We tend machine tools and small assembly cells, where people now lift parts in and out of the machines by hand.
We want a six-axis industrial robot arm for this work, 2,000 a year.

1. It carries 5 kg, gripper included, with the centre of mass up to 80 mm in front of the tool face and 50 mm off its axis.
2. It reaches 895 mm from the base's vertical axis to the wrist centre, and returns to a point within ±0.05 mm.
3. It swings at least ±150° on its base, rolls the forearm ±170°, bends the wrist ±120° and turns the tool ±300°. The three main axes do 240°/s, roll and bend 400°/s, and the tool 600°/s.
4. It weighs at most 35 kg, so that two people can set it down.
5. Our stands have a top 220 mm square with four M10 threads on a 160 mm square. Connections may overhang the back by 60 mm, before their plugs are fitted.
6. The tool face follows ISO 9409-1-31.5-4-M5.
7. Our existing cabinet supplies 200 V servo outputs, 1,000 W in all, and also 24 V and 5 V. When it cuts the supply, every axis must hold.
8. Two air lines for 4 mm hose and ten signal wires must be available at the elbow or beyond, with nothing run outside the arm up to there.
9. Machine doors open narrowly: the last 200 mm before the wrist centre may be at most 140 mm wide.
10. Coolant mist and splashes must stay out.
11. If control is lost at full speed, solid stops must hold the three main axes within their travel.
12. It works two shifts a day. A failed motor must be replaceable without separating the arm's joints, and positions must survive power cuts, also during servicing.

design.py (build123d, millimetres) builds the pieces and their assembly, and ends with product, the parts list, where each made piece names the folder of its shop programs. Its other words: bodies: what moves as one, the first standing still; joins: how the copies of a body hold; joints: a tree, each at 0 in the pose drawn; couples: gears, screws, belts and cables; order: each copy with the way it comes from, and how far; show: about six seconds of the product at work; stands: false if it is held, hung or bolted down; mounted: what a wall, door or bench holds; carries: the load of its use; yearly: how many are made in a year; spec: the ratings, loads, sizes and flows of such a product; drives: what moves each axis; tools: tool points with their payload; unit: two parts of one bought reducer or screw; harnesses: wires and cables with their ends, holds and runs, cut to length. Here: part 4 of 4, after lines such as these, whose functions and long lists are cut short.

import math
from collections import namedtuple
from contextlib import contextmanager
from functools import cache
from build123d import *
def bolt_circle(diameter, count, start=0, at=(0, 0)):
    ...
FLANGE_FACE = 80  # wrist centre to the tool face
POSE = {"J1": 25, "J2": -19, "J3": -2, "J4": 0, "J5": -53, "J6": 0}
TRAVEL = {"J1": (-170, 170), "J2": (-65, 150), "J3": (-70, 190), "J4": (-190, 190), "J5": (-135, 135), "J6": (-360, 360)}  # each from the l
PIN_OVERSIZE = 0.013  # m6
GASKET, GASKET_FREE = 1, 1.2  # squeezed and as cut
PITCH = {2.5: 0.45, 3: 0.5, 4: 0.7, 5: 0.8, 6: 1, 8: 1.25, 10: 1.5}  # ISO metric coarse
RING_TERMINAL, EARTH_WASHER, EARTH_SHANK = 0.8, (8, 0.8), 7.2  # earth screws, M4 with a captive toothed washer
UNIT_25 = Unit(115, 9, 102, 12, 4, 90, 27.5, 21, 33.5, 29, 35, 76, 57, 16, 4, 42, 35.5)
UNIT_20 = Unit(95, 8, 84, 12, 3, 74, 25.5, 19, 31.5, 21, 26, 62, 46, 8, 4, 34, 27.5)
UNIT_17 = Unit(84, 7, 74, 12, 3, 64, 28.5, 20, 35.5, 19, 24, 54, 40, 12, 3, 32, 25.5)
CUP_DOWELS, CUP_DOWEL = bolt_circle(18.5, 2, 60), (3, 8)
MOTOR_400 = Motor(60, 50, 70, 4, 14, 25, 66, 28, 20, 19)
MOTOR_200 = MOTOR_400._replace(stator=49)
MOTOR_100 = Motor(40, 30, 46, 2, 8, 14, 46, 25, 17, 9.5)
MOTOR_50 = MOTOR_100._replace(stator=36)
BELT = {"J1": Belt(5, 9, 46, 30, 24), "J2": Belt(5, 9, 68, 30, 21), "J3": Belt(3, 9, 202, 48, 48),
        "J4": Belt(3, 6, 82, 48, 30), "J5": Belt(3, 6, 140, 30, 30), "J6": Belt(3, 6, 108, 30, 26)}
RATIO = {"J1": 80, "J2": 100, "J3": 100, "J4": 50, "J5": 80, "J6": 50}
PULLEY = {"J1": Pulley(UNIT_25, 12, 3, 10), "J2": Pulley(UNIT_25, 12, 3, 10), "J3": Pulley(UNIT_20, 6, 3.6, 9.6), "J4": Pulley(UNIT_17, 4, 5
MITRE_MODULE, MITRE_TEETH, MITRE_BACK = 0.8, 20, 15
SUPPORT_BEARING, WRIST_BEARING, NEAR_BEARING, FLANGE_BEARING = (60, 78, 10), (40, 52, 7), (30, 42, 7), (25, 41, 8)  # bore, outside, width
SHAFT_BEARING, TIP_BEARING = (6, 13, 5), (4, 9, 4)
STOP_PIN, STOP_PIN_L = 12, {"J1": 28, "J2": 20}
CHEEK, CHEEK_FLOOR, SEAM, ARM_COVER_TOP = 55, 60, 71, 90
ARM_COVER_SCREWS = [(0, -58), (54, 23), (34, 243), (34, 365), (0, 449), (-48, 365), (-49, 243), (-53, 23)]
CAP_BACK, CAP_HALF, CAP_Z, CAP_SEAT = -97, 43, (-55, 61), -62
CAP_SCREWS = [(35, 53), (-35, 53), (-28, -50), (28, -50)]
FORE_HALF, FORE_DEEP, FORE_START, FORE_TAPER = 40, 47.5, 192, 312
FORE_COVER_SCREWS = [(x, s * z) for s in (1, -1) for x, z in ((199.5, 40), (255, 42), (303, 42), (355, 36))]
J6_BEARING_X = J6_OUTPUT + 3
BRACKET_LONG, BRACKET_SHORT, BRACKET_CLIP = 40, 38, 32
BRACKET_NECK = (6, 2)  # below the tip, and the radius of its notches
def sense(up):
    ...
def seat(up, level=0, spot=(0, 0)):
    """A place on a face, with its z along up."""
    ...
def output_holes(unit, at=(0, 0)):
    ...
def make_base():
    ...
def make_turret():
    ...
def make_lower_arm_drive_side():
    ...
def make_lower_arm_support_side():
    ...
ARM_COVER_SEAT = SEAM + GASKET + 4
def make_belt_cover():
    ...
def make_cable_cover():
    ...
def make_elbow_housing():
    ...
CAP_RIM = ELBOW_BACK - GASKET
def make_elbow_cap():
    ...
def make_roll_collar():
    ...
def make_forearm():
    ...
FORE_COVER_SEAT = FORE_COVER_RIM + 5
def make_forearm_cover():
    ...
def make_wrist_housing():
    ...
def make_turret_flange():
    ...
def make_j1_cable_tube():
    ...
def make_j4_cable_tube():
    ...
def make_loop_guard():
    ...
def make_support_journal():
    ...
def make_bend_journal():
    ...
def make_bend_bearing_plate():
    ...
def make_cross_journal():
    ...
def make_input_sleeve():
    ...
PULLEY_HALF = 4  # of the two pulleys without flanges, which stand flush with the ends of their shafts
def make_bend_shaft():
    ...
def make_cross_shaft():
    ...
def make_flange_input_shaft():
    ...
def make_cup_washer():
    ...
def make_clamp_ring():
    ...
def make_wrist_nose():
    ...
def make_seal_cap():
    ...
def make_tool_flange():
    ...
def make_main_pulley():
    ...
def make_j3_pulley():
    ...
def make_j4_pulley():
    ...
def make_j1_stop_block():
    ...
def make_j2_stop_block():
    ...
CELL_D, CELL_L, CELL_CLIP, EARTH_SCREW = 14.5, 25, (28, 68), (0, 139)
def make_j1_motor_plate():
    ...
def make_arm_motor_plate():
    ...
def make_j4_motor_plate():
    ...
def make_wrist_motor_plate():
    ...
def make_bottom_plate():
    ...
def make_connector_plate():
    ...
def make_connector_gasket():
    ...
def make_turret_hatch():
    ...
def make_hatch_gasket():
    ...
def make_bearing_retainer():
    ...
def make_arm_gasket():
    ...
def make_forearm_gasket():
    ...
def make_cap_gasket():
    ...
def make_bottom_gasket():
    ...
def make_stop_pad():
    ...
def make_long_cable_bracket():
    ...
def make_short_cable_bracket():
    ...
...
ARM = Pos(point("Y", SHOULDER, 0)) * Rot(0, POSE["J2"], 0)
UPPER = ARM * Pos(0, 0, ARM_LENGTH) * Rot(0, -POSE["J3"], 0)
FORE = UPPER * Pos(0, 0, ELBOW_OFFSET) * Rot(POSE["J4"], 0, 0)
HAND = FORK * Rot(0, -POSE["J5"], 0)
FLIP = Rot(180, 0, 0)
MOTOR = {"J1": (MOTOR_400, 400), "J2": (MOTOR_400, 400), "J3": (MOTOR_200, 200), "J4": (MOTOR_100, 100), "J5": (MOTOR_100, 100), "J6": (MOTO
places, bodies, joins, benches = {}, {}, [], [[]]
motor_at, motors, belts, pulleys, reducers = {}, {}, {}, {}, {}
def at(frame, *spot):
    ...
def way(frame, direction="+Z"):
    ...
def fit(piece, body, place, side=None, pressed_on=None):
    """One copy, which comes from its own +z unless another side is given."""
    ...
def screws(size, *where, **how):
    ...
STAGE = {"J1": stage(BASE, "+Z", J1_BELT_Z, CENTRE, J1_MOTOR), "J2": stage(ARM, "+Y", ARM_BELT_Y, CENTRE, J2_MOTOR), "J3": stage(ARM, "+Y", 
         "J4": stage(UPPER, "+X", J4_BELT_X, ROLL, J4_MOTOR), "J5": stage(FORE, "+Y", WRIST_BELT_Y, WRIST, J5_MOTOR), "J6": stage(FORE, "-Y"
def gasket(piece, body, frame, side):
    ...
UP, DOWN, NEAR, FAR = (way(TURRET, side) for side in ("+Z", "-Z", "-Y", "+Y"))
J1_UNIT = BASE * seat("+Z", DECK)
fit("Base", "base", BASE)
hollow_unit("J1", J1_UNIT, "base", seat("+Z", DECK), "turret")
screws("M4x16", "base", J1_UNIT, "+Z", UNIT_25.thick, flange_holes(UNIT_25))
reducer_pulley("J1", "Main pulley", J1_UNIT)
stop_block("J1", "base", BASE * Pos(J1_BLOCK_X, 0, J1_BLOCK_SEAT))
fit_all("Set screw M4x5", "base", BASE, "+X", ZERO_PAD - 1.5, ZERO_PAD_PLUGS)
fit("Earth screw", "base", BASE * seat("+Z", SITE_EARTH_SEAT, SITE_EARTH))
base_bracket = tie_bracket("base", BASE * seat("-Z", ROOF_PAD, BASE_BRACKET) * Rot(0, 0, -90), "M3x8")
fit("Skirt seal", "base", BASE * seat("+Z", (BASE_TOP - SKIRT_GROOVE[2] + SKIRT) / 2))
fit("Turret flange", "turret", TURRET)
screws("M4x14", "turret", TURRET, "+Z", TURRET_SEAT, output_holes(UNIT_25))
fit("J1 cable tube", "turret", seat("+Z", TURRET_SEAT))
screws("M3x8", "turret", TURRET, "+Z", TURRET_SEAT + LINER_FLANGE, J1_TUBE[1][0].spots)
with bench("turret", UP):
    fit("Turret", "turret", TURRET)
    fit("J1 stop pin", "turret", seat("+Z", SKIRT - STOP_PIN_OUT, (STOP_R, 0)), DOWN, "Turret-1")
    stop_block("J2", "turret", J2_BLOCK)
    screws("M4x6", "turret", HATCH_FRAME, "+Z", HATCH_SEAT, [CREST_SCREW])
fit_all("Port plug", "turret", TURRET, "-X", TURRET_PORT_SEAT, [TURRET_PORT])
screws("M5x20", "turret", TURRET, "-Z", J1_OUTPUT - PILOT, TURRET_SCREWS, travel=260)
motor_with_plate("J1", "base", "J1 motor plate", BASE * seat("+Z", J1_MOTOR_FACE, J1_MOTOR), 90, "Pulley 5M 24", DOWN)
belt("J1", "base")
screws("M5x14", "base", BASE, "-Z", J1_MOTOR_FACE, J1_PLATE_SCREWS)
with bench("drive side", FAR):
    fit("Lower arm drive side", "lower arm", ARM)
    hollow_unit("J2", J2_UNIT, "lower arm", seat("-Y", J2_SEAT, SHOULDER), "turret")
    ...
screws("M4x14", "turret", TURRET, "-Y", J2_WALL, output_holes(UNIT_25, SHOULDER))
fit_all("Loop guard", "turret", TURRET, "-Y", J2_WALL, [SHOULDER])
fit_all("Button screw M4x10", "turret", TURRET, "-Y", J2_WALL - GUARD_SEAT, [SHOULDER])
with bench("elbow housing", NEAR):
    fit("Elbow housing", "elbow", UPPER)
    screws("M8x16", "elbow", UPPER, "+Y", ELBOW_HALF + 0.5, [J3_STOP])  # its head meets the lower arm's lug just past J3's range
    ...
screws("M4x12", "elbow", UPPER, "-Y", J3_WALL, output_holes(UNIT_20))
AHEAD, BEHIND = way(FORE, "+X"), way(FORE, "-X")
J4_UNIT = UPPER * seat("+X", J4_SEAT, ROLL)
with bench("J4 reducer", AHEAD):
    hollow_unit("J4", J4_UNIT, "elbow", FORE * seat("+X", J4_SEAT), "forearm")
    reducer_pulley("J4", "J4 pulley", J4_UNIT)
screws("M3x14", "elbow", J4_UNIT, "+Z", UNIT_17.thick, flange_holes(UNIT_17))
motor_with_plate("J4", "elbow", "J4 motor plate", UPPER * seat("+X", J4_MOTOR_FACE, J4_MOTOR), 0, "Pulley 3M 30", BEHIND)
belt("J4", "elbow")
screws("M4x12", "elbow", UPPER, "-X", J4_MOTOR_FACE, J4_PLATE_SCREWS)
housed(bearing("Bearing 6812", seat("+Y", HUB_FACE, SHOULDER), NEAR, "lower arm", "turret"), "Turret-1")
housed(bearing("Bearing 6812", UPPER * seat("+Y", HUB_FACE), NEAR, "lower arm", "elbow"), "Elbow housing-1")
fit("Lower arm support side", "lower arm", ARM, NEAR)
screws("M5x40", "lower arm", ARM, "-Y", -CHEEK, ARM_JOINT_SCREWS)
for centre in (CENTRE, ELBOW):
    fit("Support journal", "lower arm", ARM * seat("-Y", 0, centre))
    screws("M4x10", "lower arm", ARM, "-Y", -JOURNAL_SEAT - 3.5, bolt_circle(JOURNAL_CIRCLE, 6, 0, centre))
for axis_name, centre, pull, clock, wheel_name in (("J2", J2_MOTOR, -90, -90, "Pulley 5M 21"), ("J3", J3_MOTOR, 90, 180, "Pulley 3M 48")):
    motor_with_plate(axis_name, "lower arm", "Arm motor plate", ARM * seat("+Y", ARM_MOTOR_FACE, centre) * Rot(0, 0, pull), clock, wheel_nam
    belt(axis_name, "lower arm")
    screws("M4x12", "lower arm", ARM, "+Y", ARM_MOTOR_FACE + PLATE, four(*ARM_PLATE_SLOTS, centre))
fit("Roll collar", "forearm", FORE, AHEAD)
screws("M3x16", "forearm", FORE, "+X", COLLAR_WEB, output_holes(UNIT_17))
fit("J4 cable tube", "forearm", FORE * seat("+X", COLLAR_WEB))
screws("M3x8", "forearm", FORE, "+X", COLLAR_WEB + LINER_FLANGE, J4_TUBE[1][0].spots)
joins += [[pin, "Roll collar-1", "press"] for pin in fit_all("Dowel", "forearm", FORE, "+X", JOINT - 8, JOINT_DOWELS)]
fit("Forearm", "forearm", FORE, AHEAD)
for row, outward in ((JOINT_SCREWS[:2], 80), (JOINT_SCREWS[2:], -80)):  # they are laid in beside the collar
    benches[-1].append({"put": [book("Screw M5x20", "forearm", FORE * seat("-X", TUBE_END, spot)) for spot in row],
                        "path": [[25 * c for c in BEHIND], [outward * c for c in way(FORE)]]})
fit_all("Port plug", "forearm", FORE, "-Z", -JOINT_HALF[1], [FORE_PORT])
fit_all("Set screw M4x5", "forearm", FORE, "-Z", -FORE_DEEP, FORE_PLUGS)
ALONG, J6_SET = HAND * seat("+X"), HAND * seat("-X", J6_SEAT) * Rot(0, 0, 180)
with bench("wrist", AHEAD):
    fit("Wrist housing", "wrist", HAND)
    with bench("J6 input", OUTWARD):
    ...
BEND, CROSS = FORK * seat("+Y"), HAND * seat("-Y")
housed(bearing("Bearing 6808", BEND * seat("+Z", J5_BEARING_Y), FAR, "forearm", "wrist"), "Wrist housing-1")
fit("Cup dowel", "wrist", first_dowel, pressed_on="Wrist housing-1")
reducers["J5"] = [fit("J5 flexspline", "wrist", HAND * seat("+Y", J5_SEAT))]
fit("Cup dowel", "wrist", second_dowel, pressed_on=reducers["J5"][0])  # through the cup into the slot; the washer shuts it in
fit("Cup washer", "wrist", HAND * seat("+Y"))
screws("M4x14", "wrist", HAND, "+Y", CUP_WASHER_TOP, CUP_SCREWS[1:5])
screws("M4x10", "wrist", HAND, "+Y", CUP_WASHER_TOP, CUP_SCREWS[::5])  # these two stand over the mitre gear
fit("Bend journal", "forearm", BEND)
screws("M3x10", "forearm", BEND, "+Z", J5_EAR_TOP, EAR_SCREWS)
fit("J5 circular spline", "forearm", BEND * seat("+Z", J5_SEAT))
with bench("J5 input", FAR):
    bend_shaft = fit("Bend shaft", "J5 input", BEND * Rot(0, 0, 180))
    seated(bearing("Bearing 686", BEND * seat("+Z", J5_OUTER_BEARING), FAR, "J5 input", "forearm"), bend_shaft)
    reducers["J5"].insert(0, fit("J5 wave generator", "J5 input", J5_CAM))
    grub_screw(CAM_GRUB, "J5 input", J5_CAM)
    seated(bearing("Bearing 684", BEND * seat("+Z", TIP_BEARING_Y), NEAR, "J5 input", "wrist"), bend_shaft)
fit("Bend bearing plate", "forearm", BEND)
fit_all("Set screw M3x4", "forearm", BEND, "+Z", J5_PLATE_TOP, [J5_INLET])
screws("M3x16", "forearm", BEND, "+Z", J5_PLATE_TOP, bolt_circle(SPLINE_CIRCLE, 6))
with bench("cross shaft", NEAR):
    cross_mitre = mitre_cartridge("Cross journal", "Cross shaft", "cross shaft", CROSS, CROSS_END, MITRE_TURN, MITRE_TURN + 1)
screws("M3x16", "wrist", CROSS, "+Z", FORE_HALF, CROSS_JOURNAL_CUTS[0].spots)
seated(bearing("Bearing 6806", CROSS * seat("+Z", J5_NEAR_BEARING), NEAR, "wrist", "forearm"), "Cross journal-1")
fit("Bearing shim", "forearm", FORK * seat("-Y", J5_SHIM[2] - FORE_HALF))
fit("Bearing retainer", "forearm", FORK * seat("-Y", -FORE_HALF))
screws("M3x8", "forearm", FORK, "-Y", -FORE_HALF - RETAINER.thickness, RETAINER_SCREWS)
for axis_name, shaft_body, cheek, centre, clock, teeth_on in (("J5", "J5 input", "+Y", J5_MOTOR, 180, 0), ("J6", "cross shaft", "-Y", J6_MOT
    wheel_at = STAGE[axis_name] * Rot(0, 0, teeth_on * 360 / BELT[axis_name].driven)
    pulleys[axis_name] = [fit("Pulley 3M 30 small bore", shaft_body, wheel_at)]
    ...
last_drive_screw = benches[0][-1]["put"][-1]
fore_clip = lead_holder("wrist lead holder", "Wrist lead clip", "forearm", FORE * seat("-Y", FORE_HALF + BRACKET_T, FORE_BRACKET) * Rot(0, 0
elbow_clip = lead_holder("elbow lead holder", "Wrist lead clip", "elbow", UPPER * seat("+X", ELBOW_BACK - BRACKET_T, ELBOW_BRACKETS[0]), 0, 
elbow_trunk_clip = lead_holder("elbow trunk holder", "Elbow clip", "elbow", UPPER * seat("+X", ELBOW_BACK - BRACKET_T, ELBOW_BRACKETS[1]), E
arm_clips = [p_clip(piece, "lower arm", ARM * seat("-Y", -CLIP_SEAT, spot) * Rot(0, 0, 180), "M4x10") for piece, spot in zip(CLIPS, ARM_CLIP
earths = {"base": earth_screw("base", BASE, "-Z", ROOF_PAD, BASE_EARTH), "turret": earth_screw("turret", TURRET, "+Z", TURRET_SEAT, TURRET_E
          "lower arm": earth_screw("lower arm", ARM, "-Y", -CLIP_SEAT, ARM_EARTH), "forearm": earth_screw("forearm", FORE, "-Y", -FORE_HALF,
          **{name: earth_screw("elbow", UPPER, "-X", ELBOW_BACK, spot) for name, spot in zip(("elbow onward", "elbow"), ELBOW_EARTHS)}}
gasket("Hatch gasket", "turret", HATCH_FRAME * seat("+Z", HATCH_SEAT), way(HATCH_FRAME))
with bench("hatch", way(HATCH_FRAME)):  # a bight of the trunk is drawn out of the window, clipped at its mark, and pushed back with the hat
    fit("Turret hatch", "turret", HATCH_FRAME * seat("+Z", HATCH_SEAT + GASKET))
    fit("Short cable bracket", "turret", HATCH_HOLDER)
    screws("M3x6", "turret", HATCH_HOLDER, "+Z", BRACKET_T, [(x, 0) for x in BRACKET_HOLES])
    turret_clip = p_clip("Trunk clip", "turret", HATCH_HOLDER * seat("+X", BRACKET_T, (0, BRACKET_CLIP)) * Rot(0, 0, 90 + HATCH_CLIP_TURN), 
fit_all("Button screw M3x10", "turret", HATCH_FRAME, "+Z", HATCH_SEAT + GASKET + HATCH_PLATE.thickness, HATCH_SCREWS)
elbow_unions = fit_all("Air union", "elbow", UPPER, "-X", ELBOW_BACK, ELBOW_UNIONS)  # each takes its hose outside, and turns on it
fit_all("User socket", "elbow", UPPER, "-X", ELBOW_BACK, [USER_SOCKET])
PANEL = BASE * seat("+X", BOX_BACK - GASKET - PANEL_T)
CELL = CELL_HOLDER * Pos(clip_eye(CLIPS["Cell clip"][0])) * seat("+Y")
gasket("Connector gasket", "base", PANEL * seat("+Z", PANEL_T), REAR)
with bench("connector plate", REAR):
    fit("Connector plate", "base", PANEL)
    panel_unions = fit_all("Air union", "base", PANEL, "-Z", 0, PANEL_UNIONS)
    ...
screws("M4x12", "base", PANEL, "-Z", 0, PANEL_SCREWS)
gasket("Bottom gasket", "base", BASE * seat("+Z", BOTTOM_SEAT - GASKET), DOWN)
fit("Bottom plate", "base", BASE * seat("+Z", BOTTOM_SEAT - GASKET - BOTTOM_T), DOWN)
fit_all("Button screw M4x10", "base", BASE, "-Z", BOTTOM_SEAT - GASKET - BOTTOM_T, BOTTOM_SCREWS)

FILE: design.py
for cheek, cover_name, turn_over in (("+Y", "Belt cover", Location()), ("-Y", "Cable cover", FLIP)):
    gasket("Arm gasket", "lower arm", ARM * seat("-Y", sense(cheek) * (SEAM + GASKET / 2) + GASKET / 2), way(ARM, cheek))
    fit(cover_name, "lower arm", ARM, way(ARM, cheek))
    screws("M4x12", "lower arm", ARM, cheek, sense(cheek) * ARM_COVER_SEAT, ARM_COVER_SCREWS)
    gasket("Forearm gasket", "forearm", FORE * turn_over * seat("+Y", FORE_HALF), way(FORE, cheek))
    fit("Forearm cover", "forearm", FORE * turn_over, way(FORE, cheek))
    screws("M3x12", "forearm", FORE, cheek, sense(cheek) * FORE_COVER_SEAT, FORE_COVER_SCREWS)
gasket("Cap gasket", "elbow", UPPER * seat("+X", CAP_RIM), BEHIND)
fit("Elbow cap", "elbow", UPPER, BEHIND)
screws("M4x14", "elbow", UPPER, "-X", CAP_SEAT, CAP_SCREWS)


# ================================================================ Wiring
# Rails, all from the cabinet: 200 V three-phase from each axis's servo amplifier (2.8 A rated and 8.5 A peak at most), 24 V 0.3 A from each
# axis's brake output, and 5 V 0.9 A for the encoders, fused at 1.5 A on the encoder board. A 3.6 V cell beside that board keeps the encoders' turn counts.
# Motors and brakes J1 to J6: six contacts each of the lower socket (U, V, W, earth, brake pair), to the Micro-Fit plug on the motor.
# Encoders J1 to J6: a screened cable from the board for supply and backup, and a screened data pair from the upper socket, to the JST GH plug on the motor.
# User lines: ten wires from the upper socket and two air hoses from the connector plate, to the back of the elbow.
# Earth: a 1 mm2 lead from the lower socket to a screw in base, turret, lower arm, elbow and forearm in turn; where it goes on, both ends share one crimped ring, but in the elbow each has its own screw.
# Joints: fine-stranded wires and thin robot cables lie loose and greased in a wide braided sleeve, clipped untwisted at mid travel. They run along J1 and J4.
# At J2 they lie in a full loop in the turret's barrel, and at J3 in half a turn of a helix, so that these joints mostly bend them: 90 and 205 degrees a metre of twist are left.
# Service: the loops in the base let the connector plate come 100 mm off, for the cell and the fuse. The two inserts unscrew from it with their wires and pass
# through the J1 belt. Wrist harness and user socket have plug pairs under the elbow cap, and the J4 belt passes over the wrist harness's plugs.
# The stop button is on the cabinet; it cuts the amplifiers and the brake outputs, so that every brake closes.
PHASE_WIRE = {400: (22, 2.8), 200: (24, 1.6), 100: (26, 0.9), 50: (26, 0.6)}  # AWG and amps
EARTH_WIRE = "1 mm2 green-yellow PTFE flex"
USER_COLOURS = ["brown", "blue", "white", "green", "pink", "yellow", "black", "grey", "red", "violet"]
USER_PINS = {str(k + 1): spot for k, spot in enumerate(bolt_circle(6, 8) + bolt_circle(2, 2))}
SOCKET_TAILS = {**SOCKET_PINS, "PE": (0, -13)}
WRIST_AXES = ["J5", "J6"]
INLINE = {"wrist power": ("Wrist", "Micro-Fit 2x6", (-56, -24, 34), "+X"), "wrist encoders": ("Wrist", "Micro-Fit 2x7", (-56, -22, 21), "+X"),
          "user lines": ("User socket", "Micro-Fit 2x5", (-82, 26, 5), "-Z")}  # with each pair's place, and the way the trunk's wires leave it
TRUNK_R = 7


def plug(copy, kind, frame, spot, out, pins=None):
    contacts = {"pins": {pin: at(frame, u, v, spot[2]) for pin, (u, v) in pins.items()}} if pins else {}
    return {"on": copy, "by": kind, "at": at(frame, *spot), "out": way(frame, out), "row": way(frame, "+X"), **contacts}


def place_of(copy):
    piece, count = copy.rsplit("-", 1)
    return places[piece][int(count) - 1]


def tail(copy, kind, depth, pins=None):
    return plug(copy, kind, place_of(copy), (0, 0, -depth), "-Z", pins)


def earth_ring(link, out):
    frame = place_of(earths[link])
    return {f"{link} earth": {"on": earths[link], "by": "ring M4", "at": at(frame, 0, 0, -RING_TERMINAL), "out": out, "row": way(frame)}}


def motor_plugs(axes):
    plugs = {}
    for joint in axes:
        motor = MOTOR[joint][0]
        plugs[f"{joint} power"] = plug(motors[joint][1], "Micro-Fit 2x3", motor_at[joint], tuple(power_socket(motor)), "-Z")
        plugs[f"{joint} encoder"] = plug(motors[joint][2], "JST GH 7", motor_at[joint], tuple(encoder_socket(motor)), "+Y")
    return {name: {**end, "keyed": "axis sleeve"} for name, end in plugs.items()}


def inline_plugs(harness):
    """This harness's halves of the plug pairs in the elbow; their housings go on once the wires are through."""
    trunk = harness == "Arm"
    return {name: {"by": kind, "body": "elbow", "at": at(UPPER, *spot), "out": [c if trunk else -c for c in way(UPPER, out)], "row": FAR, "fitted_in_place": True,
                   "mates": f"{branch if trunk else 'Arm'}.{name}"} for name, (branch, kind, spot, out) in INLINE.items() if trunk or harness == branch}


def tie(copy):
    frame = place_of(copy) * Pos(-TRUNK_R, 0, BRACKET_LONG - BRACKET_NECK[0])
    return {"tie": copy, "at": at(frame), "along": way(frame)}


def clipped(copy):
    return {"by": copy, "at": at(place_of(copy), *clip_eye(CLIPS[copy.split("-")[0]][0])), "along": way(place_of(copy), "-Y")}


def sleeved(*via):
    return {"via": list(via), "cover": "braid"}


# Where an axis's power, supply and data leads end: each as the plug and the number of pins before its own.
def at_panel(joint):
    k = list(MOTOR).index(joint)
    return ("power", 6 * k), ("encoders", 4 * k), ("signal", 3 * k)


def at_elbow(joint):
    k = WRIST_AXES.index(joint)
    return ("wrist power", 6 * k), ("wrist encoders", 7 * k), ("wrist encoders", 7 * k + 4)


def at_motor(joint):
    return (f"{joint} power", 0), (f"{joint} encoder", 0), (f"{joint} encoder", 4)


def motor_wires(joint, start, end):
    gauge, amps = PHASE_WIRE[MOTOR[joint][1]]
    power = [("U", gauge, "red", amps), ("V", gauge, "white", amps), ("W", gauge, "blue", amps), ("PE", gauge, "green-yellow", 0), ("BRAKE+", 26, "brown", 0.3), ("BRAKE-", 26, "black", 0.3)]
    return [[f"{joint} {net}", *[f"{name}.{before + n}" for name, before in (start[0], end[0])], f"AWG{size} {colour} PTFE flex 600 V", load]
            for n, (net, size, colour, load) in enumerate(power, 1)]


def encoder_cables(joint, start, end):
    supply = ("3x0.08 screened robot cable", 2.1, [("+5V", "red", 0.15), ("GND", "black", 0.15), ("BACKUP", "orange", 0.01)])
    data = ("2x0.08 screened twisted pair robot cable", 2, [(f"{joint} DATA+", "blue", 0.02), (f"{joint} DATA-", "white", 0.02)])
    return [{"kind": kind, "d": across, "from": one[0], "to": other[0],
             "cores": [[net, str(one[1] + n), str(other[1] + n), colour, load] for n, (net, colour, load) in enumerate([*cores, ("SCREEN", "screen", 0)], 1)]}
            for (kind, across, cores), one, other in zip((supply, data), start[1:], end[1:])]


ARM_LEADS = [(joint, at_panel(joint), at_elbow(joint) if joint in WRIST_AXES else at_motor(joint)) for joint in MOTOR]
WRIST_LEADS = [(joint, at_elbow(joint), at_motor(joint)) for joint in WRIST_AXES]
EARTH_CHAIN = ["power.PE", "base earth.1", "turret earth.1", "lower arm earth.1", "elbow earth.1"]
HARNESSES = [{
    "name": "Arm",
    "after": last_drive_screw,
    "ends": {
        "power": tail(inserts[0], "ferrule", SOCKET_IN, SOCKET_TAILS),
        "signal": tail(inserts[1], "ferrule", SOCKET_IN, SOCKET_TAILS),
        "feed": {"board": "Encoder board-1", "ref": "J1"},
        "encoders": {"board": "Encoder board-1", "ref": "J2"},
        **earth_ring("plate", way(PANEL, "+X")), **earth_ring("base", way(BASE, "+X")), **earth_ring("turret", NEAR),
        **earth_ring("lower arm", way(ARM, "-Z")), **earth_ring("elbow", NEAR),
        **{f"air in {k}": tail(copy, "fitting", FITTING_IN) for k, copy in enumerate(panel_unions, 1)},
        **{f"air out {k}": tail(copy, "fitting", FITTING_IN) for k, copy in enumerate(elbow_unions, 1)},
        **motor_plugs(joint for joint in MOTOR if joint not in WRIST_AXES),
        **inline_plugs("Arm"),
    },
    "holds": {
        "base": tie(base_bracket),
        "turret": clipped(turret_clip),
        "lower clip": clipped(arm_clips[0]),
        "upper clip": clipped(arm_clips[1]),
        "elbow": clipped(elbow_trunk_clip),
    },
    "runs": [
        ["power", 198, at(BASE, -85, 8, 48), at(BASE, -52, 4, 85), at(BASE, -44, -24, 124), at(BASE, -64, -38, 132), "base"],
        ["signal", 165, at(BASE, -80, 8, 106), at(BASE, -45, -4, 112), at(BASE, -54, -38, 136), "base"],
        ["encoders", 170, at(BASE, -76, -8, 70), at(BASE, -46, -16, 102), at(BASE, -56, -36, 132), "base"],
        ["air in 1", 150, at(BASE, -62, -38, 144), at(BASE, -34, -52, 142), at(BASE, -58, -52, 130), "base"],
        ["air in 2", 175, at(BASE, -60, 35, 140), at(BASE, -40, -4, 136), at(BASE, -60, -38, 132), "base"],
        ["base", 105, at(BASE, -60, -34, 128), at(BASE, -46, 0, 134), "base earth"],
        ["signal", 80, at(BASE, -92, 22, 126), "plate earth"], ["signal", 80, "feed"],
        ["base", 182, at(BASE, -62, -46, 42), at(BASE, 5, -36, 13), "J1 power"],
        ["base", 186, at(BASE, -62, -5, 40), at(BASE, -20, 18, 19), "J1 encoder"],
        sleeved("base", 410, at(BASE, -75, -35, 45), at(BASE, -40, -20, 15), at(BASE, -2, -1, 45), [0, 0, 135], [-5, 0, 218], "turret"),
        ["turret", 130, [8, -12, 275], [-10, -28, 255], [-34, -26, 224], "turret earth"],
        sleeved("turret", 495, [22, -2, 274], [70, -4, 286], [114, -6, 302], [124, -8, 342], [94, -12, 368], [60, -18, 352], [62, -34, 322], [84, -54, 318],
                at(ARM, 10, -72, 14), at(ARM, 15, -78, 48), "lower clip"),
        ["lower clip", 75, at(ARM, 10, -72, 150), at(ARM, -2, -62, 136), "J2 power"],
        ["lower clip", 85, at(ARM, 8, -68, 156), at(ARM, -14, -52, 150), "J2 encoder"],
        ["lower clip", 75, at(ARM, 17, -60, 158), "J3 power"],
        ["lower clip", 112, at(ARM, 10, -68, 170), at(ARM, 16, -50, 191), at(ARM, 27, -35, 181), "J3 encoder"],
        ["lower clip", 105, at(ARM, -14, -78, 165), "lower arm earth"],
        sleeved("lower clip", 88, "upper clip"),
        sleeved("upper clip", 308, at(ARM, -6, -72, 280), at(ARM, 0, -77, 350), at(ARM, 12, -72, 388),
                at(UPPER, 17, -52, 8), at(UPPER, 10, -28, 24), at(UPPER, -8, -5, 25), "elbow"),
        ["elbow", 150, at(UPPER, -56, -8, 18), at(UPPER, -40, -26, 38), at(UPPER, -14, -28, 56), "air out 1"],
        ["elbow", 145, at(UPPER, -56, -6, 20), at(UPPER, -40, -16, 39), at(UPPER, -14, -13, 56), "air out 2"],
        ["elbow", 90, at(UPPER, -62, -2, 12), at(UPPER, -82, -16, 4), "J4 power"],
        ["elbow", 110, at(UPPER, -68, 8, 6), at(UPPER, -87, 4, 18), at(UPPER, -70, -3, 26), "J4 encoder"],
        ["elbow", 105, at(UPPER, -50, -8, 8), at(UPPER, -40, -28, 8), at(UPPER, -26, -30, 24), "wrist power"],
        ["elbow", 112, at(UPPER, -54, -6, 6), at(UPPER, -46, -24, 3), at(UPPER, -26, -18, 9), "wrist encoders"],
        ["elbow", 105, at(UPPER, -64, 14, 0), at(UPPER, -74, 20, -24), "user lines"],
        ["elbow", 95, at(UPPER, -58, 12, 0), at(UPPER, -70, 16, -20), "elbow earth"],
    ],
    "wires": [
        *[wire for leads in ARM_LEADS for wire in motor_wires(*leads)],
        *[["PE", start, end, EARTH_WIRE] for start, end in zip(EARTH_CHAIN, EARTH_CHAIN[1:])], ["PE", "signal.PE", "plate earth.1", EARTH_WIRE],
        ["FEED", "signal.19", "feed.1", "AWG24 red PTFE flex", 0.9], ["GND", "signal.20", "feed.2", "AWG24 black PTFE flex", 0.9], ["SCREEN", "signal.21", "feed.3", "AWG24 grey PTFE flex"],
        *[[f"USER {pin}", f"signal.{24 + int(pin)}", f"user lines.{pin}", f"AWG26 {colour} PTFE flex 600 V", 0.5] for pin, colour in zip(USER_PINS, USER_COLOURS)],
    ],
    "cables": [*[cable for leads in ARM_LEADS for cable in encoder_cables(*leads)], *[{"kind": "PU hose 4x2.5", "d": 4, "from": f"air in {k}", "to": f"air out {k}"} for k in (1, 2)]],
}, {
    "name": "Wrist",
    "after": last_drive_screw,
    "ends": {**inline_plugs("Wrist"), **motor_plugs(WRIST_AXES), **earth_ring("elbow onward", NEAR), **earth_ring("forearm", AHEAD)},
    "holds": {"elbow": clipped(elbow_clip), "forearm": clipped(fore_clip)},
    "runs": [
        ["wrist power", 85, at(UPPER, -78, -12, 36), at(UPPER, -55, 3, 40), "elbow"],
        ["wrist encoders", 95, at(UPPER, -84, -10, 28), at(UPPER, -55, 4, 39), "elbow"],
        ["elbow onward earth", 115, at(UPPER, -72, 10, -4), at(UPPER, -74, 12, 34), at(UPPER, -50, 4, 41), "elbow"],
        sleeved("elbow", 240, at(FORE, 18, 0, 0), at(FORE, 98, 0, 0), at(FORE, 150, 0, -2), "forearm"),
        ["forearm", 85, at(FORE, 234, -22, 29), at(FORE, 238, -46, 25), "J5 power"],
        ["forearm", 75, at(FORE, 238, -20, 31), "J5 encoder"],
        ["forearm", 110, at(FORE, 265, 10, 29), at(FORE, 278, 36, 25), "J6 power"],
        ["forearm", 115, at(FORE, 275, 8, 32), "J6 encoder"],
        ["forearm", 95, at(FORE, 244, -8, 33), at(FORE, 240, -34, 30), "forearm earth"],
    ],
    "wires": [*[wire for leads in WRIST_LEADS for wire in motor_wires(*leads)], ["PE", "elbow onward earth.1", "forearm earth.1", EARTH_WIRE]],
    "cables": [cable for leads in WRIST_LEADS for cable in encoder_cables(*leads)],
}, {
    "name": "User socket",
    "after": "User socket-1",
    "ends": {"socket": tail("User socket-1", "lead", FITTING_IN, USER_PINS), **inline_plugs("User socket")},
    "runs": [["socket", 135, at(UPPER, -26, 16, 58), at(UPPER, -46, 14, 42), at(UPPER, -76, 22, 40), "user lines"]],
    "wires": [[f"USER {pin}", f"socket.{pin}", f"user lines.{pin}", f"AWG26 {colour}", 0.5] for pin, colour in zip(USER_PINS, USER_COLOURS)],
}, {
    "name": "Backup cell",
    "after": "Backup cell-1",
    "ends": {"cell": plug("Backup cell-1", "lead", CELL, (0, 0, CELL_L / 2), "+Z"), "board": {"board": "Encoder board-1", "ref": "J3"}},
    "runs": [["cell", 45, "board"]],
    "wires": [["CELL", "cell.1", "board.1", "AWG26 red", 0.01], ["GND", "cell.2", "board.2", "AWG26 black", 0.01]],
}]


# ================================================================ Assembly
def copies(piece, part):
    return [place * part for place in places[piece]]


if __name__ == "__main__":
    assembly = Compound(children=[
        *copies("Base", make_base()),  # Base
        *copies("Turret", make_turret()),  # Turret
        *copies("Lower arm drive side", make_lower_arm_drive_side()),  # Lower arm drive side
        *copies("Lower arm support side", make_lower_arm_support_side()),  # Lower arm support side
        *copies("Elbow housing", make_elbow_housing()),  # Elbow housing
        *copies("Roll collar", make_roll_collar()),  # Roll collar
        *copies("Forearm", make_forearm()),  # Forearm
        *copies("Wrist housing", make_wrist_housing()),  # Wrist housing
        *copies("Belt cover", make_belt_cover()),  # Belt cover
        *copies("Cable cover", make_cable_cover()),  # Cable cover
        *copies("Elbow cap", make_elbow_cap()),  # Elbow cap
        *copies("Forearm cover", make_forearm_cover()),  # Forearm cover
        *copies("Wrist nose", make_wrist_nose()),  # Wrist nose
        *copies("Seal cap", make_seal_cap()),  # Seal cap
        *copies("Turret flange", make_turret_flange()),  # Turret flange
        *copies("Cross journal", make_cross_journal()),  # Cross journal
        *copies("Input sleeve", make_input_sleeve()),  # Input sleeve
        *copies("Bend bearing plate", make_bend_bearing_plate()),  # Bend bearing plate
        *copies("Main pulley", make_main_pulley()),  # Main pulley
        *copies("J3 pulley", make_j3_pulley()),  # J3 pulley
        *copies("J4 pulley", make_j4_pulley()),  # J4 pulley
        *copies("Support journal", make_support_journal()),  # Support journal
        *copies("Bend journal", make_bend_journal()),  # Bend journal
        *copies("Bend shaft", make_bend_shaft()),  # Bend shaft
        *copies("Cross shaft", make_cross_shaft()),  # Cross shaft
        *copies("Flange input shaft", make_flange_input_shaft()),  # Flange input shaft
        *copies("Cup washer", make_cup_washer()),  # Cup washer
        *copies("Clamp ring", make_clamp_ring()),  # Clamp ring
        *copies("Tool flange", make_tool_flange()),  # Tool flange
        *copies("J1 stop block", make_j1_stop_block()),  # J1 stop block
        *copies("J2 stop block", make_j2_stop_block()),  # J2 stop block
        *copies("J1 cable tube", make_j1_cable_tube()),  # J1 cable tube
        *copies("J4 cable tube", make_j4_cable_tube()),  # J4 cable tube
        *copies("Loop guard", make_loop_guard()),  # Loop guard
        *copies("J1 motor plate", make_j1_motor_plate()),  # J1 motor plate
        *copies("Arm motor plate", make_arm_motor_plate()),  # Arm motor plate
        *copies("J4 motor plate", make_j4_motor_plate()),  # J4 motor plate
        *copies("Wrist motor plate", make_wrist_motor_plate()),  # Wrist motor plate
        *copies("Long cable bracket", make_long_cable_bracket()),  # Long cable bracket
        *copies("Short cable bracket", make_short_cable_bracket()),  # Short cable bracket
        *copies("Bottom plate", make_bottom_plate()),  # Bottom plate
        *copies("Bearing retainer", make_bearing_retainer()),  # Bearing retainer
        *copies("Connector plate", make_connector_plate()),  # Connector plate
        *copies("Turret hatch", make_turret_hatch()),  # Turret hatch
        *copies("Connector gasket", make_connector_gasket()),  # Connector gasket
        *copies("Arm gasket", make_arm_gasket()),  # Arm gasket
        *copies("Forearm gasket", make_forearm_gasket()),  # Forearm gasket
        *copies("Cap gasket", make_cap_gasket()),  # Cap gasket
        *copies("Hatch gasket", make_hatch_gasket()),  # Hatch gasket
        *copies("Bottom gasket", make_bottom_gasket()),  # Bottom gasket
        *copies("Stop pad", make_stop_pad()),  # Stop pad
        *copies("Encoder board", make_encoder_board()),  # Encoder board
        *copies("J1 reducer housing", make_unit_housing(UNIT_25)),  # J1 reducer housing
        *copies("J1 reducer output", make_unit_output(UNIT_25)),  # J1 reducer output
        *copies("J1 reducer input", make_unit_input(UNIT_25)),  # J1 reducer input
        *copies("J2 reducer housing", make_unit_housing(UNIT_25)),  # J2 reducer housing
        *copies("J2 reducer output", make_unit_output(UNIT_25)),  # J2 reducer output
        *copies("J2 reducer input", make_unit_input(UNIT_25)),  # J2 reducer input
        *copies("J3 reducer housing", make_unit_housing(UNIT_20)),  # J3 reducer housing
        *copies("J3 reducer output", make_unit_output(UNIT_20)),  # J3 reducer output
        *copies("J3 reducer input", make_unit_input(UNIT_20)),  # J3 reducer input
        *copies("J4 reducer housing", make_unit_housing(UNIT_17)),  # J4 reducer housing
        *copies("J4 reducer output", make_unit_output(UNIT_17)),  # J4 reducer output
        *copies("J4 reducer input", make_unit_input(UNIT_17)),  # J4 reducer input
        *copies("J5 circular spline", make_circular_spline()),  # J5 circular spline
        *copies("J5 flexspline", make_flexspline()),  # J5 flexspline

        *copies("J5 wave generator", make_wave_generator()),  # J5 wave generator
        *copies("J6 circular spline", make_circular_spline()),  # J6 circular spline
        *copies("J6 flexspline", make_flexspline()),  # J6 flexspline
        *copies("J6 wave generator", make_wave_generator()),  # J6 wave generator
        *copies("400 W motor stator", make_stator(MOTOR_400)),  # 400 W motor stator
        *copies("400 W motor rotor", make_rotor(MOTOR_400)),  # 400 W motor rotor
        *copies("400 W motor brake", make_brake(MOTOR_400)),  # 400 W motor brake
        *copies("400 W motor encoder", make_encoder(MOTOR_400)),  # 400 W motor encoder
        *copies("200 W motor stator", make_stator(MOTOR_200)),  # 200 W motor stator
        *copies("200 W motor rotor", make_rotor(MOTOR_200)),  # 200 W motor rotor
        *copies("200 W motor brake", make_brake(MOTOR_200)),  # 200 W motor brake
        *copies("200 W motor encoder", make_encoder(MOTOR_200)),  # 200 W motor encoder
        *copies("100 W motor stator", make_stator(MOTOR_100)),  # 100 W motor stator
        *copies("100 W motor rotor", make_rotor(MOTOR_100)),  # 100 W motor rotor
        *copies("100 W motor brake", make_brake(MOTOR_100)),  # 100 W motor brake
        *copies("100 W motor encoder", make_encoder(MOTOR_100)),  # 100 W motor encoder
        *copies("50 W motor stator", make_stator(MOTOR_50)),  # 50 W motor stator
        *copies("50 W motor rotor", make_rotor(MOTOR_50)),  # 50 W motor rotor
        *copies("50 W motor brake", make_brake(MOTOR_50)),  # 50 W motor brake
        *copies("50 W motor encoder", make_encoder(MOTOR_50)),  # 50 W motor encoder
        *copies("Pulley 5M 24", make_timing_pulley(BELT["J1"], 14)),  # Pulley 5M 24
        *copies("Pulley 5M 21", make_timing_pulley(BELT["J2"], 14)),  # Pulley 5M 21
        *copies("Pulley 3M 48", make_timing_pulley(BELT["J3"], 14)),  # Pulley 3M 48
        *copies("Pulley 3M 30", make_timing_pulley(BELT["J5"], 8)),  # Pulley 3M 30
        *copies("Pulley 3M 26", make_timing_pulley(BELT["J6"], 8)),  # Pulley 3M 26
        *copies("Pulley 3M 30 small bore", make_timing_pulley(BELT["J5"], 6, flanged=False)),  # Pulley 3M 30 small bore
        *copies("J1 belt", make_belt(BELT["J1"])),  # J1 belt
        *copies("J2 belt", make_belt(BELT["J2"])),  # J2 belt
        *copies("J3 belt", make_belt(BELT["J3"])),  # J3 belt
        *copies("J4 belt", make_belt(BELT["J4"])),  # J4 belt
        *copies("J5 belt", make_belt(BELT["J5"])),  # J5 belt
        *copies("J6 belt", make_belt(BELT["J6"])),  # J6 belt
        *copies("Mitre gear", make_mitre_gear()),  # Mitre gear
        *copies("Bearing 6812 inner ring", make_inner_ring(SUPPORT_BEARING)),  # Bearing 6812 inner ring
        *copies("Bearing 6812 outer ring", make_outer_ring(SUPPORT_BEARING)),  # Bearing 6812 outer ring
        *copies("Bearing 6808 inner ring", make_inner_ring(WRIST_BEARING)),  # Bearing 6808 inner ring
        *copies("Bearing 6808 outer ring", make_outer_ring(WRIST_BEARING)),  # Bearing 6808 outer ring
        *copies("Bearing 6806 inner ring", make_inner_ring(NEAR_BEARING)),  # Bearing 6806 inner ring
        *copies("Bearing 6806 outer ring", make_outer_ring(NEAR_BEARING)),  # Bearing 6806 outer ring
        *copies("Crossed roller inner ring", make_inner_ring(FLANGE_BEARING)),  # Crossed roller inner ring
        *copies("Crossed roller outer ring", make_outer_ring(FLANGE_BEARING)),  # Crossed roller outer ring
        *copies("Bearing 686 inner ring", make_inner_ring(SHAFT_BEARING)),  # Bearing 686 inner ring
        *copies("Bearing 686 outer ring", make_outer_ring(SHAFT_BEARING)),  # Bearing 686 outer ring
        *copies("Bearing 684 inner ring", make_inner_ring(TIP_BEARING)),  # Bearing 684 inner ring
        *copies("Bearing 684 outer ring", make_outer_ring(TIP_BEARING)),  # Bearing 684 outer ring
        *copies("Bearing shim", make_bearing_shim()),  # Bearing shim
        *copies("Lip seal", make_lip_seal()),  # Lip seal
        *copies("Skirt seal", make_skirt_seal()),  # Skirt seal
        *copies("Port plug", make_port_plug()),  # Port plug
        *copies("Air union", make_air_union()),  # Air union
        *copies("User socket", make_user_socket()),  # User socket
        *copies("Bulkhead socket", make_bulkhead_socket()),  # Bulkhead socket
        *copies("Socket insert", make_socket_insert()),  # Socket insert
        *copies("Board post", make_standoff(3, BOARD_POST, 3)),  # Board post
        *copies("Trunk clip", make_p_clip(*CLIPS["Trunk clip"])),  # Trunk clip
        *copies("Elbow clip", make_p_clip(*CLIPS["Elbow clip"])),  # Elbow clip
        *copies("Wrist lead clip", make_p_clip(*CLIPS["Wrist lead clip"])),  # Wrist lead clip
        *copies("Cell clip", make_p_clip(*CLIPS["Cell clip"])),  # Cell clip
        *copies("Backup cell", make_cell()),  # Backup cell
        *copies("Dowel", make_dowel(5, 16)),  # Dowel
        *copies("Cup dowel", make_dowel(*CUP_DOWEL)),  # Cup dowel
        *copies("J1 stop pin", make_dowel(STOP_PIN + PIN_OVERSIZE, STOP_PIN_L["J1"])),  # J1 stop pin
        *copies("J2 stop pin", make_dowel(STOP_PIN + PIN_OVERSIZE, STOP_PIN_L["J2"])),  # J2 stop pin
        *copies("Earth screw", make_earth_screw()),  # Earth screw
        *copies("Button screw M3x10", make_button_screw(3, 10)),  # Button screw M3x10
        *copies("Button screw M4x10", make_button_screw(4, 10)),  # Button screw M4x10
        *copies("Screw M2.5x16", make_cap_screw(2.5, 16)),  # Screw M2.5x16
        *copies("Screw M3x6", make_cap_screw(3, 6)),  # Screw M3x6
        *copies("Screw M3x8", make_cap_screw(3, 8)),  # Screw M3x8
        *copies("Screw M3x10", make_cap_screw(3, 10)),  # Screw M3x10
        *copies("Screw M3x12", make_cap_screw(3, 12)),  # Screw M3x12
        *copies("Screw M3x14", make_cap_screw(3, 14)),  # Screw M3x14
        *copies("Screw M3x16", make_cap_screw(3, 16)),  # Screw M3x16
        *copies("Screw M4x6", make_cap_screw(4, 6)),  # Screw M4x6
        *copies("Screw M4x10", make_cap_screw(4, 10)),  # Screw M4x10
        *copies("Screw M4x12", make_cap_screw(4, 12)),  # Screw M4x12
        *copies("Screw M4x14", make_cap_screw(4, 14)),  # Screw M4x14
        *copies("Screw M4x16", make_cap_screw(4, 16)),  # Screw M4x16
        *copies("Screw M5x14", make_cap_screw(5, 14)),  # Screw M5x14
        *copies("Screw M5x16", make_cap_screw(5, 16)),  # Screw M5x16
        *copies("Screw M5x20", make_cap_screw(5, 20)),  # Screw M5x20
        *copies("Screw M5x40", make_cap_screw(5, 40)),  # Screw M5x40
        *copies("Screw M8x16", make_cap_screw(8, 16)),  # Screw M8x16
        *copies("Set screw M3x4", make_set_screw(3, 4)),  # Set screw M3x4
        *copies("Set screw M3x6", make_set_screw(3, 6)),  # Set screw M3x6
        *copies("Set screw M4x5", make_set_screw(4, 5)),  # Set screw M4x5
        *copies("Set screw M6x6", make_set_screw(6, 6)),  # Set screw M6x6
        *copies("Set screw M8x6", make_set_screw(8, 6)),  # Set screw M8x6
    ])

# ================================================================ Product
BLUE = "#2f6cae paint"
MADE = [
    ("aluminium A356", BLUE, ["Base", "Turret", "Lower arm drive side", "Lower arm support side", "Elbow housing", "Roll collar", "Forearm", "Wrist housing"]),
    ("aluminium A380", BLUE, ["Belt cover", "Cable cover", "Elbow cap", "Forearm cover"]),
    ("aluminium 6061-T6", BLUE, ["Wrist nose", "Seal cap"]),
    ("aluminium 6061-T6", "aluminium", ["Turret flange", "Cross journal", "Input sleeve", "Bend bearing plate", "Main pulley", "J3 pulley", "J4 pulley"]),
    ("steel C45", "bright steel", ["Support journal", "Bend journal", "Bend shaft", "Cross shaft", "Flange input shaft", "Cup washer", "Clamp ring"]),
    ("steel C45", "#d6cf7c zinc steel", ["Tool flange"]),
    ("structural steel S355", BLUE, ["J1 stop block", "J2 stop block"]),
    ("acetal (POM)", "white plastic", ["J1 cable tube", "J4 cable tube", "Loop guard"]),
    ("mild steel S235", "zinc steel", ["J1 motor plate", "Arm motor plate", "J4 motor plate", "Wrist motor plate", "Long cable bracket", "Short cable bracket"]),
    ("steel DC01", "zinc steel", ["Bottom plate", "Bearing retainer"]),
    ("steel DC01", BLUE, ["Connector plate", "Turret hatch"]),
    ("rubber NBR", "black rubber", ["Connector gasket", "Arm gasket", "Forearm gasket", "Cap gasket", "Hatch gasket", "Bottom gasket", "Stop pad"]),
    ("FR4", "green plastic", ["Encoder board"]),
]


def threads(size, frames, length, male=False):
    """Threads that run down from each frame's origin."""
    return [{"male": male, "d": size, "pitch": PITCH[size], "from": at(frame), "to": at(frame, 0, 0, -length)} for frame in frames]


def stud(size, length):
    return threads(size, [Location()], length, True)


def grub_thread(grub):
    return threads(grub.thread, [seat("+Y", grub.hub, (0, grub.level))], grub.hub - grub.bore)


def bought(name, material, finish, grams, **more):
    return {"bought": name, "material": material, "finish": finish, "grams": grams, **more}


# N m. A reducer's limits: rated at 2000 rpm, the most on average, and the repeated peak. speed is in degrees a second.
Drive = namedtuple("Drive", "carrier rated average peak speed")
DRIVE = {"J1": Drive("base", 82, 113, 178, 270), "J2": Drive("lower arm", 87, 140, 204, 280), "J3": Drive("lower arm", 52, 64, 107, 300),
         "J4": Drive("elbow", 21, 34, 44, 450), "J5": Drive("forearm", 10, 14, 30, 450), "J6": Drive("forearm", 7, 9, 23, 720)}
MOTOR_TORQUE, OVERLOAD, EFFICIENCY = {400: 1.27, 200: 0.64, 100: 0.32, 50: 0.16}, 3, 0.75
TOP_SPEED = 7000  # rpm; all six motors are of one series


def torques(joint):
    """What the motor gives through belt and reducer, as far as the reducer bears it."""
    steady = MOTOR_TORQUE[MOTOR[joint][1]] * BELT[joint].driven / BELT[joint].driving * RATIO[joint] * EFFICIENCY
    return {"rated": min(round(steady), DRIVE[joint].average), "peak": min(round(OVERLOAD * steady), DRIVE[joint].peak)}


def reducer_name(joint, form):
    drive = DRIVE[joint]
    return f"strain wave reducer, high-torque {form}, {RATIO[joint]} to 1, {drive.average} N m on average, {drive.rated} N m at 2000 rpm, {drive.peak} N m peak"


def hollow_unit_parts(joint, size, grams):
    unit = PULLEY[joint].unit
    name = reducer_name(joint, f"hollow unit {size}, bore {unit.bore}")
    return {f"{joint} reducer housing": bought(name, "alloy steel", "grey steel", grams[0]),
            f"{joint} reducer output": bought(name, "bearing steel", "bright steel", grams[1],
                                              threads=threads(unit.out_screw, [seat("+Z", unit.face, spot) for spot in output_holes(unit)], 2 * unit.out_screw)),
            f"{joint} reducer input": bought(name, "alloy steel", "bright steel", grams[2], threads=threads(3, [seat("-Z", -unit.end, spot) for spot in bolt_circle(unit.hub_circle, 6)], 5))}


def cup_set_parts(joint):
    name = reducer_name(joint, "cup component set 14")
    return {f"{joint} circular spline": bought(name, "cast iron", "grey steel", 45), f"{joint} flexspline": bought(name, "alloy steel", "bright steel", 18),
            f"{joint} wave generator": bought(name, "bearing steel", "bright steel", 27, threads=grub_thread(CAM_GRUB))}


def motor_parts(watts, grams):
    name = f"AC servo motor 200 V {watts} W, {MOTOR_TORQUE[watts]} N m, {TOP_SPEED} rpm at most, with 24 V brake and absolute encoder"
    looks = {"stator": ("steel", "black paint"), "rotor": ("steel", "bright steel"), "brake": ("steel", "dark grey paint"), "encoder": ("PBT-GF30", "black plastic")}
    return {f"{watts} W motor {part}": bought(name, *look, mass) for (part, look), mass in zip(looks.items(), grams)}


def pulley_part(joint, bore_d, grams, form="flanged"):
    belt = BELT[joint]
    return bought(f"timing pulley HTD {belt.pitch}M, {belt.driving} teeth, {belt.width} mm belt, {form}, bore {bore_d}", "aluminium 6061", "aluminium", grams, threads=grub_thread(pulley_grub(belt, bore_d)))


def bearing_parts(kind, name, grams):
    return {f"{kind} {side} ring": bought(name, "bearing steel", "ground steel", mass) for side, mass in zip(("inner", "outer"), grams)}


def hinge(name, on, moves, frame, direction="+Z"):
    limits = {"range": [end - POSE[name] for end in TRAVEL[name]]} if name in TRAVEL else {}
    return {"name": name, "type": "hinge", "on": on, "moves": moves, "at": at(frame), "axis": way(frame, direction), **limits}


STANDARD = {"Screw": "ISO4762", "Button screw": "ISO7380", "Set screw": "ISO4026"}
J1_TO_J5 = ["J1", "J2", "J3", "J4", "J5"]

product = {
    "name": "Six-axis handling arm, 5 kg, 895 mm reach",
    "yearly": 2000,
    "pieces": {
        **{name: {"folder": name.lower().replace(" ", "_"), "material": material, "finish": finish} for material, finish, names in MADE for name in names},
        **hollow_unit_parts("J1", 25, (1428, 420, 200)), **hollow_unit_parts("J2", 25, (1428, 420, 200)),
        **hollow_unit_parts("J3", 20, (938, 276, 120)), **hollow_unit_parts("J4", 17, (680, 200, 120)),
        **cup_set_parts("J5"), **cup_set_parts("J6"),
        **motor_parts(400, (800, 270, 460, 70)), **motor_parts(200, (510, 190, 430, 70)),
        **motor_parts(100, (310, 90, 215, 35)), **motor_parts(50, (200, 65, 200, 35)),
        "Pulley 5M 24": pulley_part("J1", 14, 35), "Pulley 5M 21": pulley_part("J2", 14, 28), "Pulley 3M 48": pulley_part("J3", 14, 50),
        "Pulley 3M 30": pulley_part("J5", 8, 13), "Pulley 3M 26": pulley_part("J6", 8, 10), "Pulley 3M 30 small bore": pulley_part("J5", 6, 13, f"{2 * PULLEY_HALF} wide without flanges"),
        **{f"{joint} belt": bought(f"timing belt round-tooth {b.pitch} mm, {b.width} wide, endless, {b.pitch * b.teeth} long, {b.teeth} teeth", "rubber", "black rubber",
                                   round(0.0007 * b.width * b.teeth * b.pitch**2, 1), flexible=True) for joint, b in BELT.items()},
        "Mitre gear": bought(f"mitre gear, module {MITRE_MODULE}, {MITRE_TEETH} teeth, bore 6, hardened", "alloy steel", "blackened steel", 8, threads=grub_thread(MITRE_GRUB)),
        **bearing_parts("Bearing 6812", "ball bearing 6812-2RS, 60 x 78 x 10, 11.4 kN", (42, 62)),
        **bearing_parts("Bearing 6808", "ball bearing 6808-2RS, 40 x 52 x 7, 4.4 kN", (13, 19)),
        **bearing_parts("Bearing 6806", "ball bearing 6806-2RS, 30 x 42 x 7, 4.1 kN", (10, 15)),
        **bearing_parts("Crossed roller", "crossed roller bearing RB 2508, sealed, 25 x 41 x 8, 3.8 kN", (16, 34)),
        **{f"Bearing {size} {side} ring": {"bought": f"BEARING {size}"} for size in (686, 684) for side in ("inner", "outer")},
        "Lip seal": bought("rotary shaft seal 40 x 47 x 4, nbr", "rubber", "black rubber", 3),
        "Skirt seal": bought("X-ring AS568-256, 145.64 x 3.53, nbr, greased", "rubber", "black rubber", 6),
        "Port plug": bought("hexagon screw plug M5, brass", "brass", "brass", 3, threads=stud(5, 5)),
        "Air union": bought("push-in bulkhead union M10, 4 mm tube, 10 bar", "brass", "brass", 18, threads=stud(10, FITTING_THREAD)),
        "User socket": bought("circular connector M12 A, 12 pins, panel, M10 thread, with leads, 30 V, 1.5 A", "brass", "nickel", 14, threads=stud(10, FITTING_THREAD)),
        "Bulkhead socket": bought("heavy-duty bulkhead housing, size 6 B, with locking lever", "aluminium", "grey paint", 100),
        "Socket insert": bought("heavy-duty connector insert, size 6 B, rear fitting, 36 crimp contacts and earth, 250 V 10 A, coded", "PC", "light grey plastic", 40),
        "Board post": bought("male-female hexagon standoff M3 x 6 + 3, brass", "brass", "brass", 1, threads=stud(3, 3) + threads(3, [seat("+Z", BOARD_POST)], BOARD_POST - 1)),
        **{name: bought(f"nylon cable clamp, P form, {loop} mm, for M{screw}", "pa6", "black plastic", 1, flexible=True) for name, (loop, screw) in CLIPS.items()},
        "Backup cell": bought("primary cell ER14250, 3.6 V 1.2 Ah, with leads", "steel", "purple plastic", 10),
        "Dowel": {"bought": "ISO2338 5x16"},  # m6, driven into a reamed hole; drawn without its oversize
        "Cup dowel": {"bought": "ISO2338 3x8"},
        **{f"{joint} stop pin": bought(f"hardened dowel pin {STOP_PIN} m6 x {length}, steel, DIN 6325", "hardened steel, 60 HRC", "blackened steel", round(0.88 * length))
           for joint, length in STOP_PIN_L.items()},
        "Earth screw": bought("socket cap screw M4 with captive toothed washer, 8 long, zinc plated", "steel", "zinc steel", 2, threads=stud(4, EARTH_SHANK)),
        "Bearing shim": bought("bearing shim ring 37 x 41.8 x 0.5, steel, from a set of 0.2 to 1.1 in steps of 0.05", "steel", "bright steel", 1.2),
        **{name: {"bought": name.replace(kind, norm), "finish": "blackened steel"} for name in places for kind, norm in STANDARD.items() if name.startswith(kind)},
    },
    "bodies": bodies,
    "joins": joins,
    "joints": [
        hinge("J1", "base", "turret", J1_UNIT), hinge("J2", "turret", "lower arm", ARM, "+Y"), hinge("J3", "lower arm", "elbow", UPPER, "-Y"),
        hinge("J4", "elbow", "forearm", J4_UNIT), hinge("J5", "forearm", "wrist", HAND, "-Y"), hinge("J6", "wrist", "flange", ALONG * seat("+Z", J6_BEARING_X)),
        *[hinge(f"{joint} input", DRIVE[joint].carrier, f"{joint} input", STAGE[joint]) for joint in J1_TO_J5],
        hinge("J6 input", "wrist", "J6 input", ALONG), hinge("cross shaft", "wrist", "cross shaft", CROSS),
        *[hinge(f"{joint} rotor", drive.carrier, f"{joint} rotor", motor_at[joint]) for joint, drive in DRIVE.items()],
    ],
    "couples": [
        *[{"follows": f"{joint} input", "drive": joint, "ratio": sign * RATIO[joint], "between": reducers[joint], "unit": True} for joint, sign in zip(DRIVE, (-1, 1, 1, -1, 1, -1))],
        {"follows": "cross shaft", "drive": "J6 input", "ratio": -1, "between": [cross_mitre, input_mitre]},
        *[{"follows": f"{joint} rotor", "drive": f"{joint} input" if joint in J1_TO_J5 else "cross shaft", "between": pulleys[joint], "belt": belts[joint]} for joint in DRIVE],
    ],
    "drives": [{"joint": joint, "by": [motors[joint][0], motors[joint][3]], **torques(joint), "speed": drive.speed, "brake": True,
                **({} if joint in J1_TO_J5 else {"with": "J5"})} for joint, drive in DRIVE.items()],
    "tools": [{"on": "Tool flange-1", "at": at(HAND, FLANGE_FACE, 0, 0), "payload_kg": 5}],
    "carries": [{"on": ["Tool flange-1"], "newtons": 50}],
    "harnesses": HARNESSES,
    "order": benches[0],
    "show": [
        {"move": {"J1": -70, "J2": 62, "J3": -8, "J5": 16, "J6": 90}, "seconds": 1.3},
        {"move": {"J1": -70, "J2": 25, "J3": 0, "J5": -29, "J6": 90}, "seconds": 0.8},
        {"move": {"J1": 45, "J2": 45, "J3": 25, "J4": 95, "J5": 105, "J6": -280}, "seconds": 1.7},
        {"move": {"J1": 45, "J2": 60, "J3": 45, "J4": -95, "J5": 20, "J6": 0}, "seconds": 1.2},
        {"move": {joint: 0 for joint in DRIVE}, "seconds": 1.3},
    ],
    "stands": False,
    "mounted": ["Base-1"],  # by four M10 anchors, which belong to the site
    "spec": {"grams": 31000, "volts": 200, "watts": 1000, "mates": [["Base-1", "holes 160"], ["Tool flange-1", "PCD 31.5"]]},
}
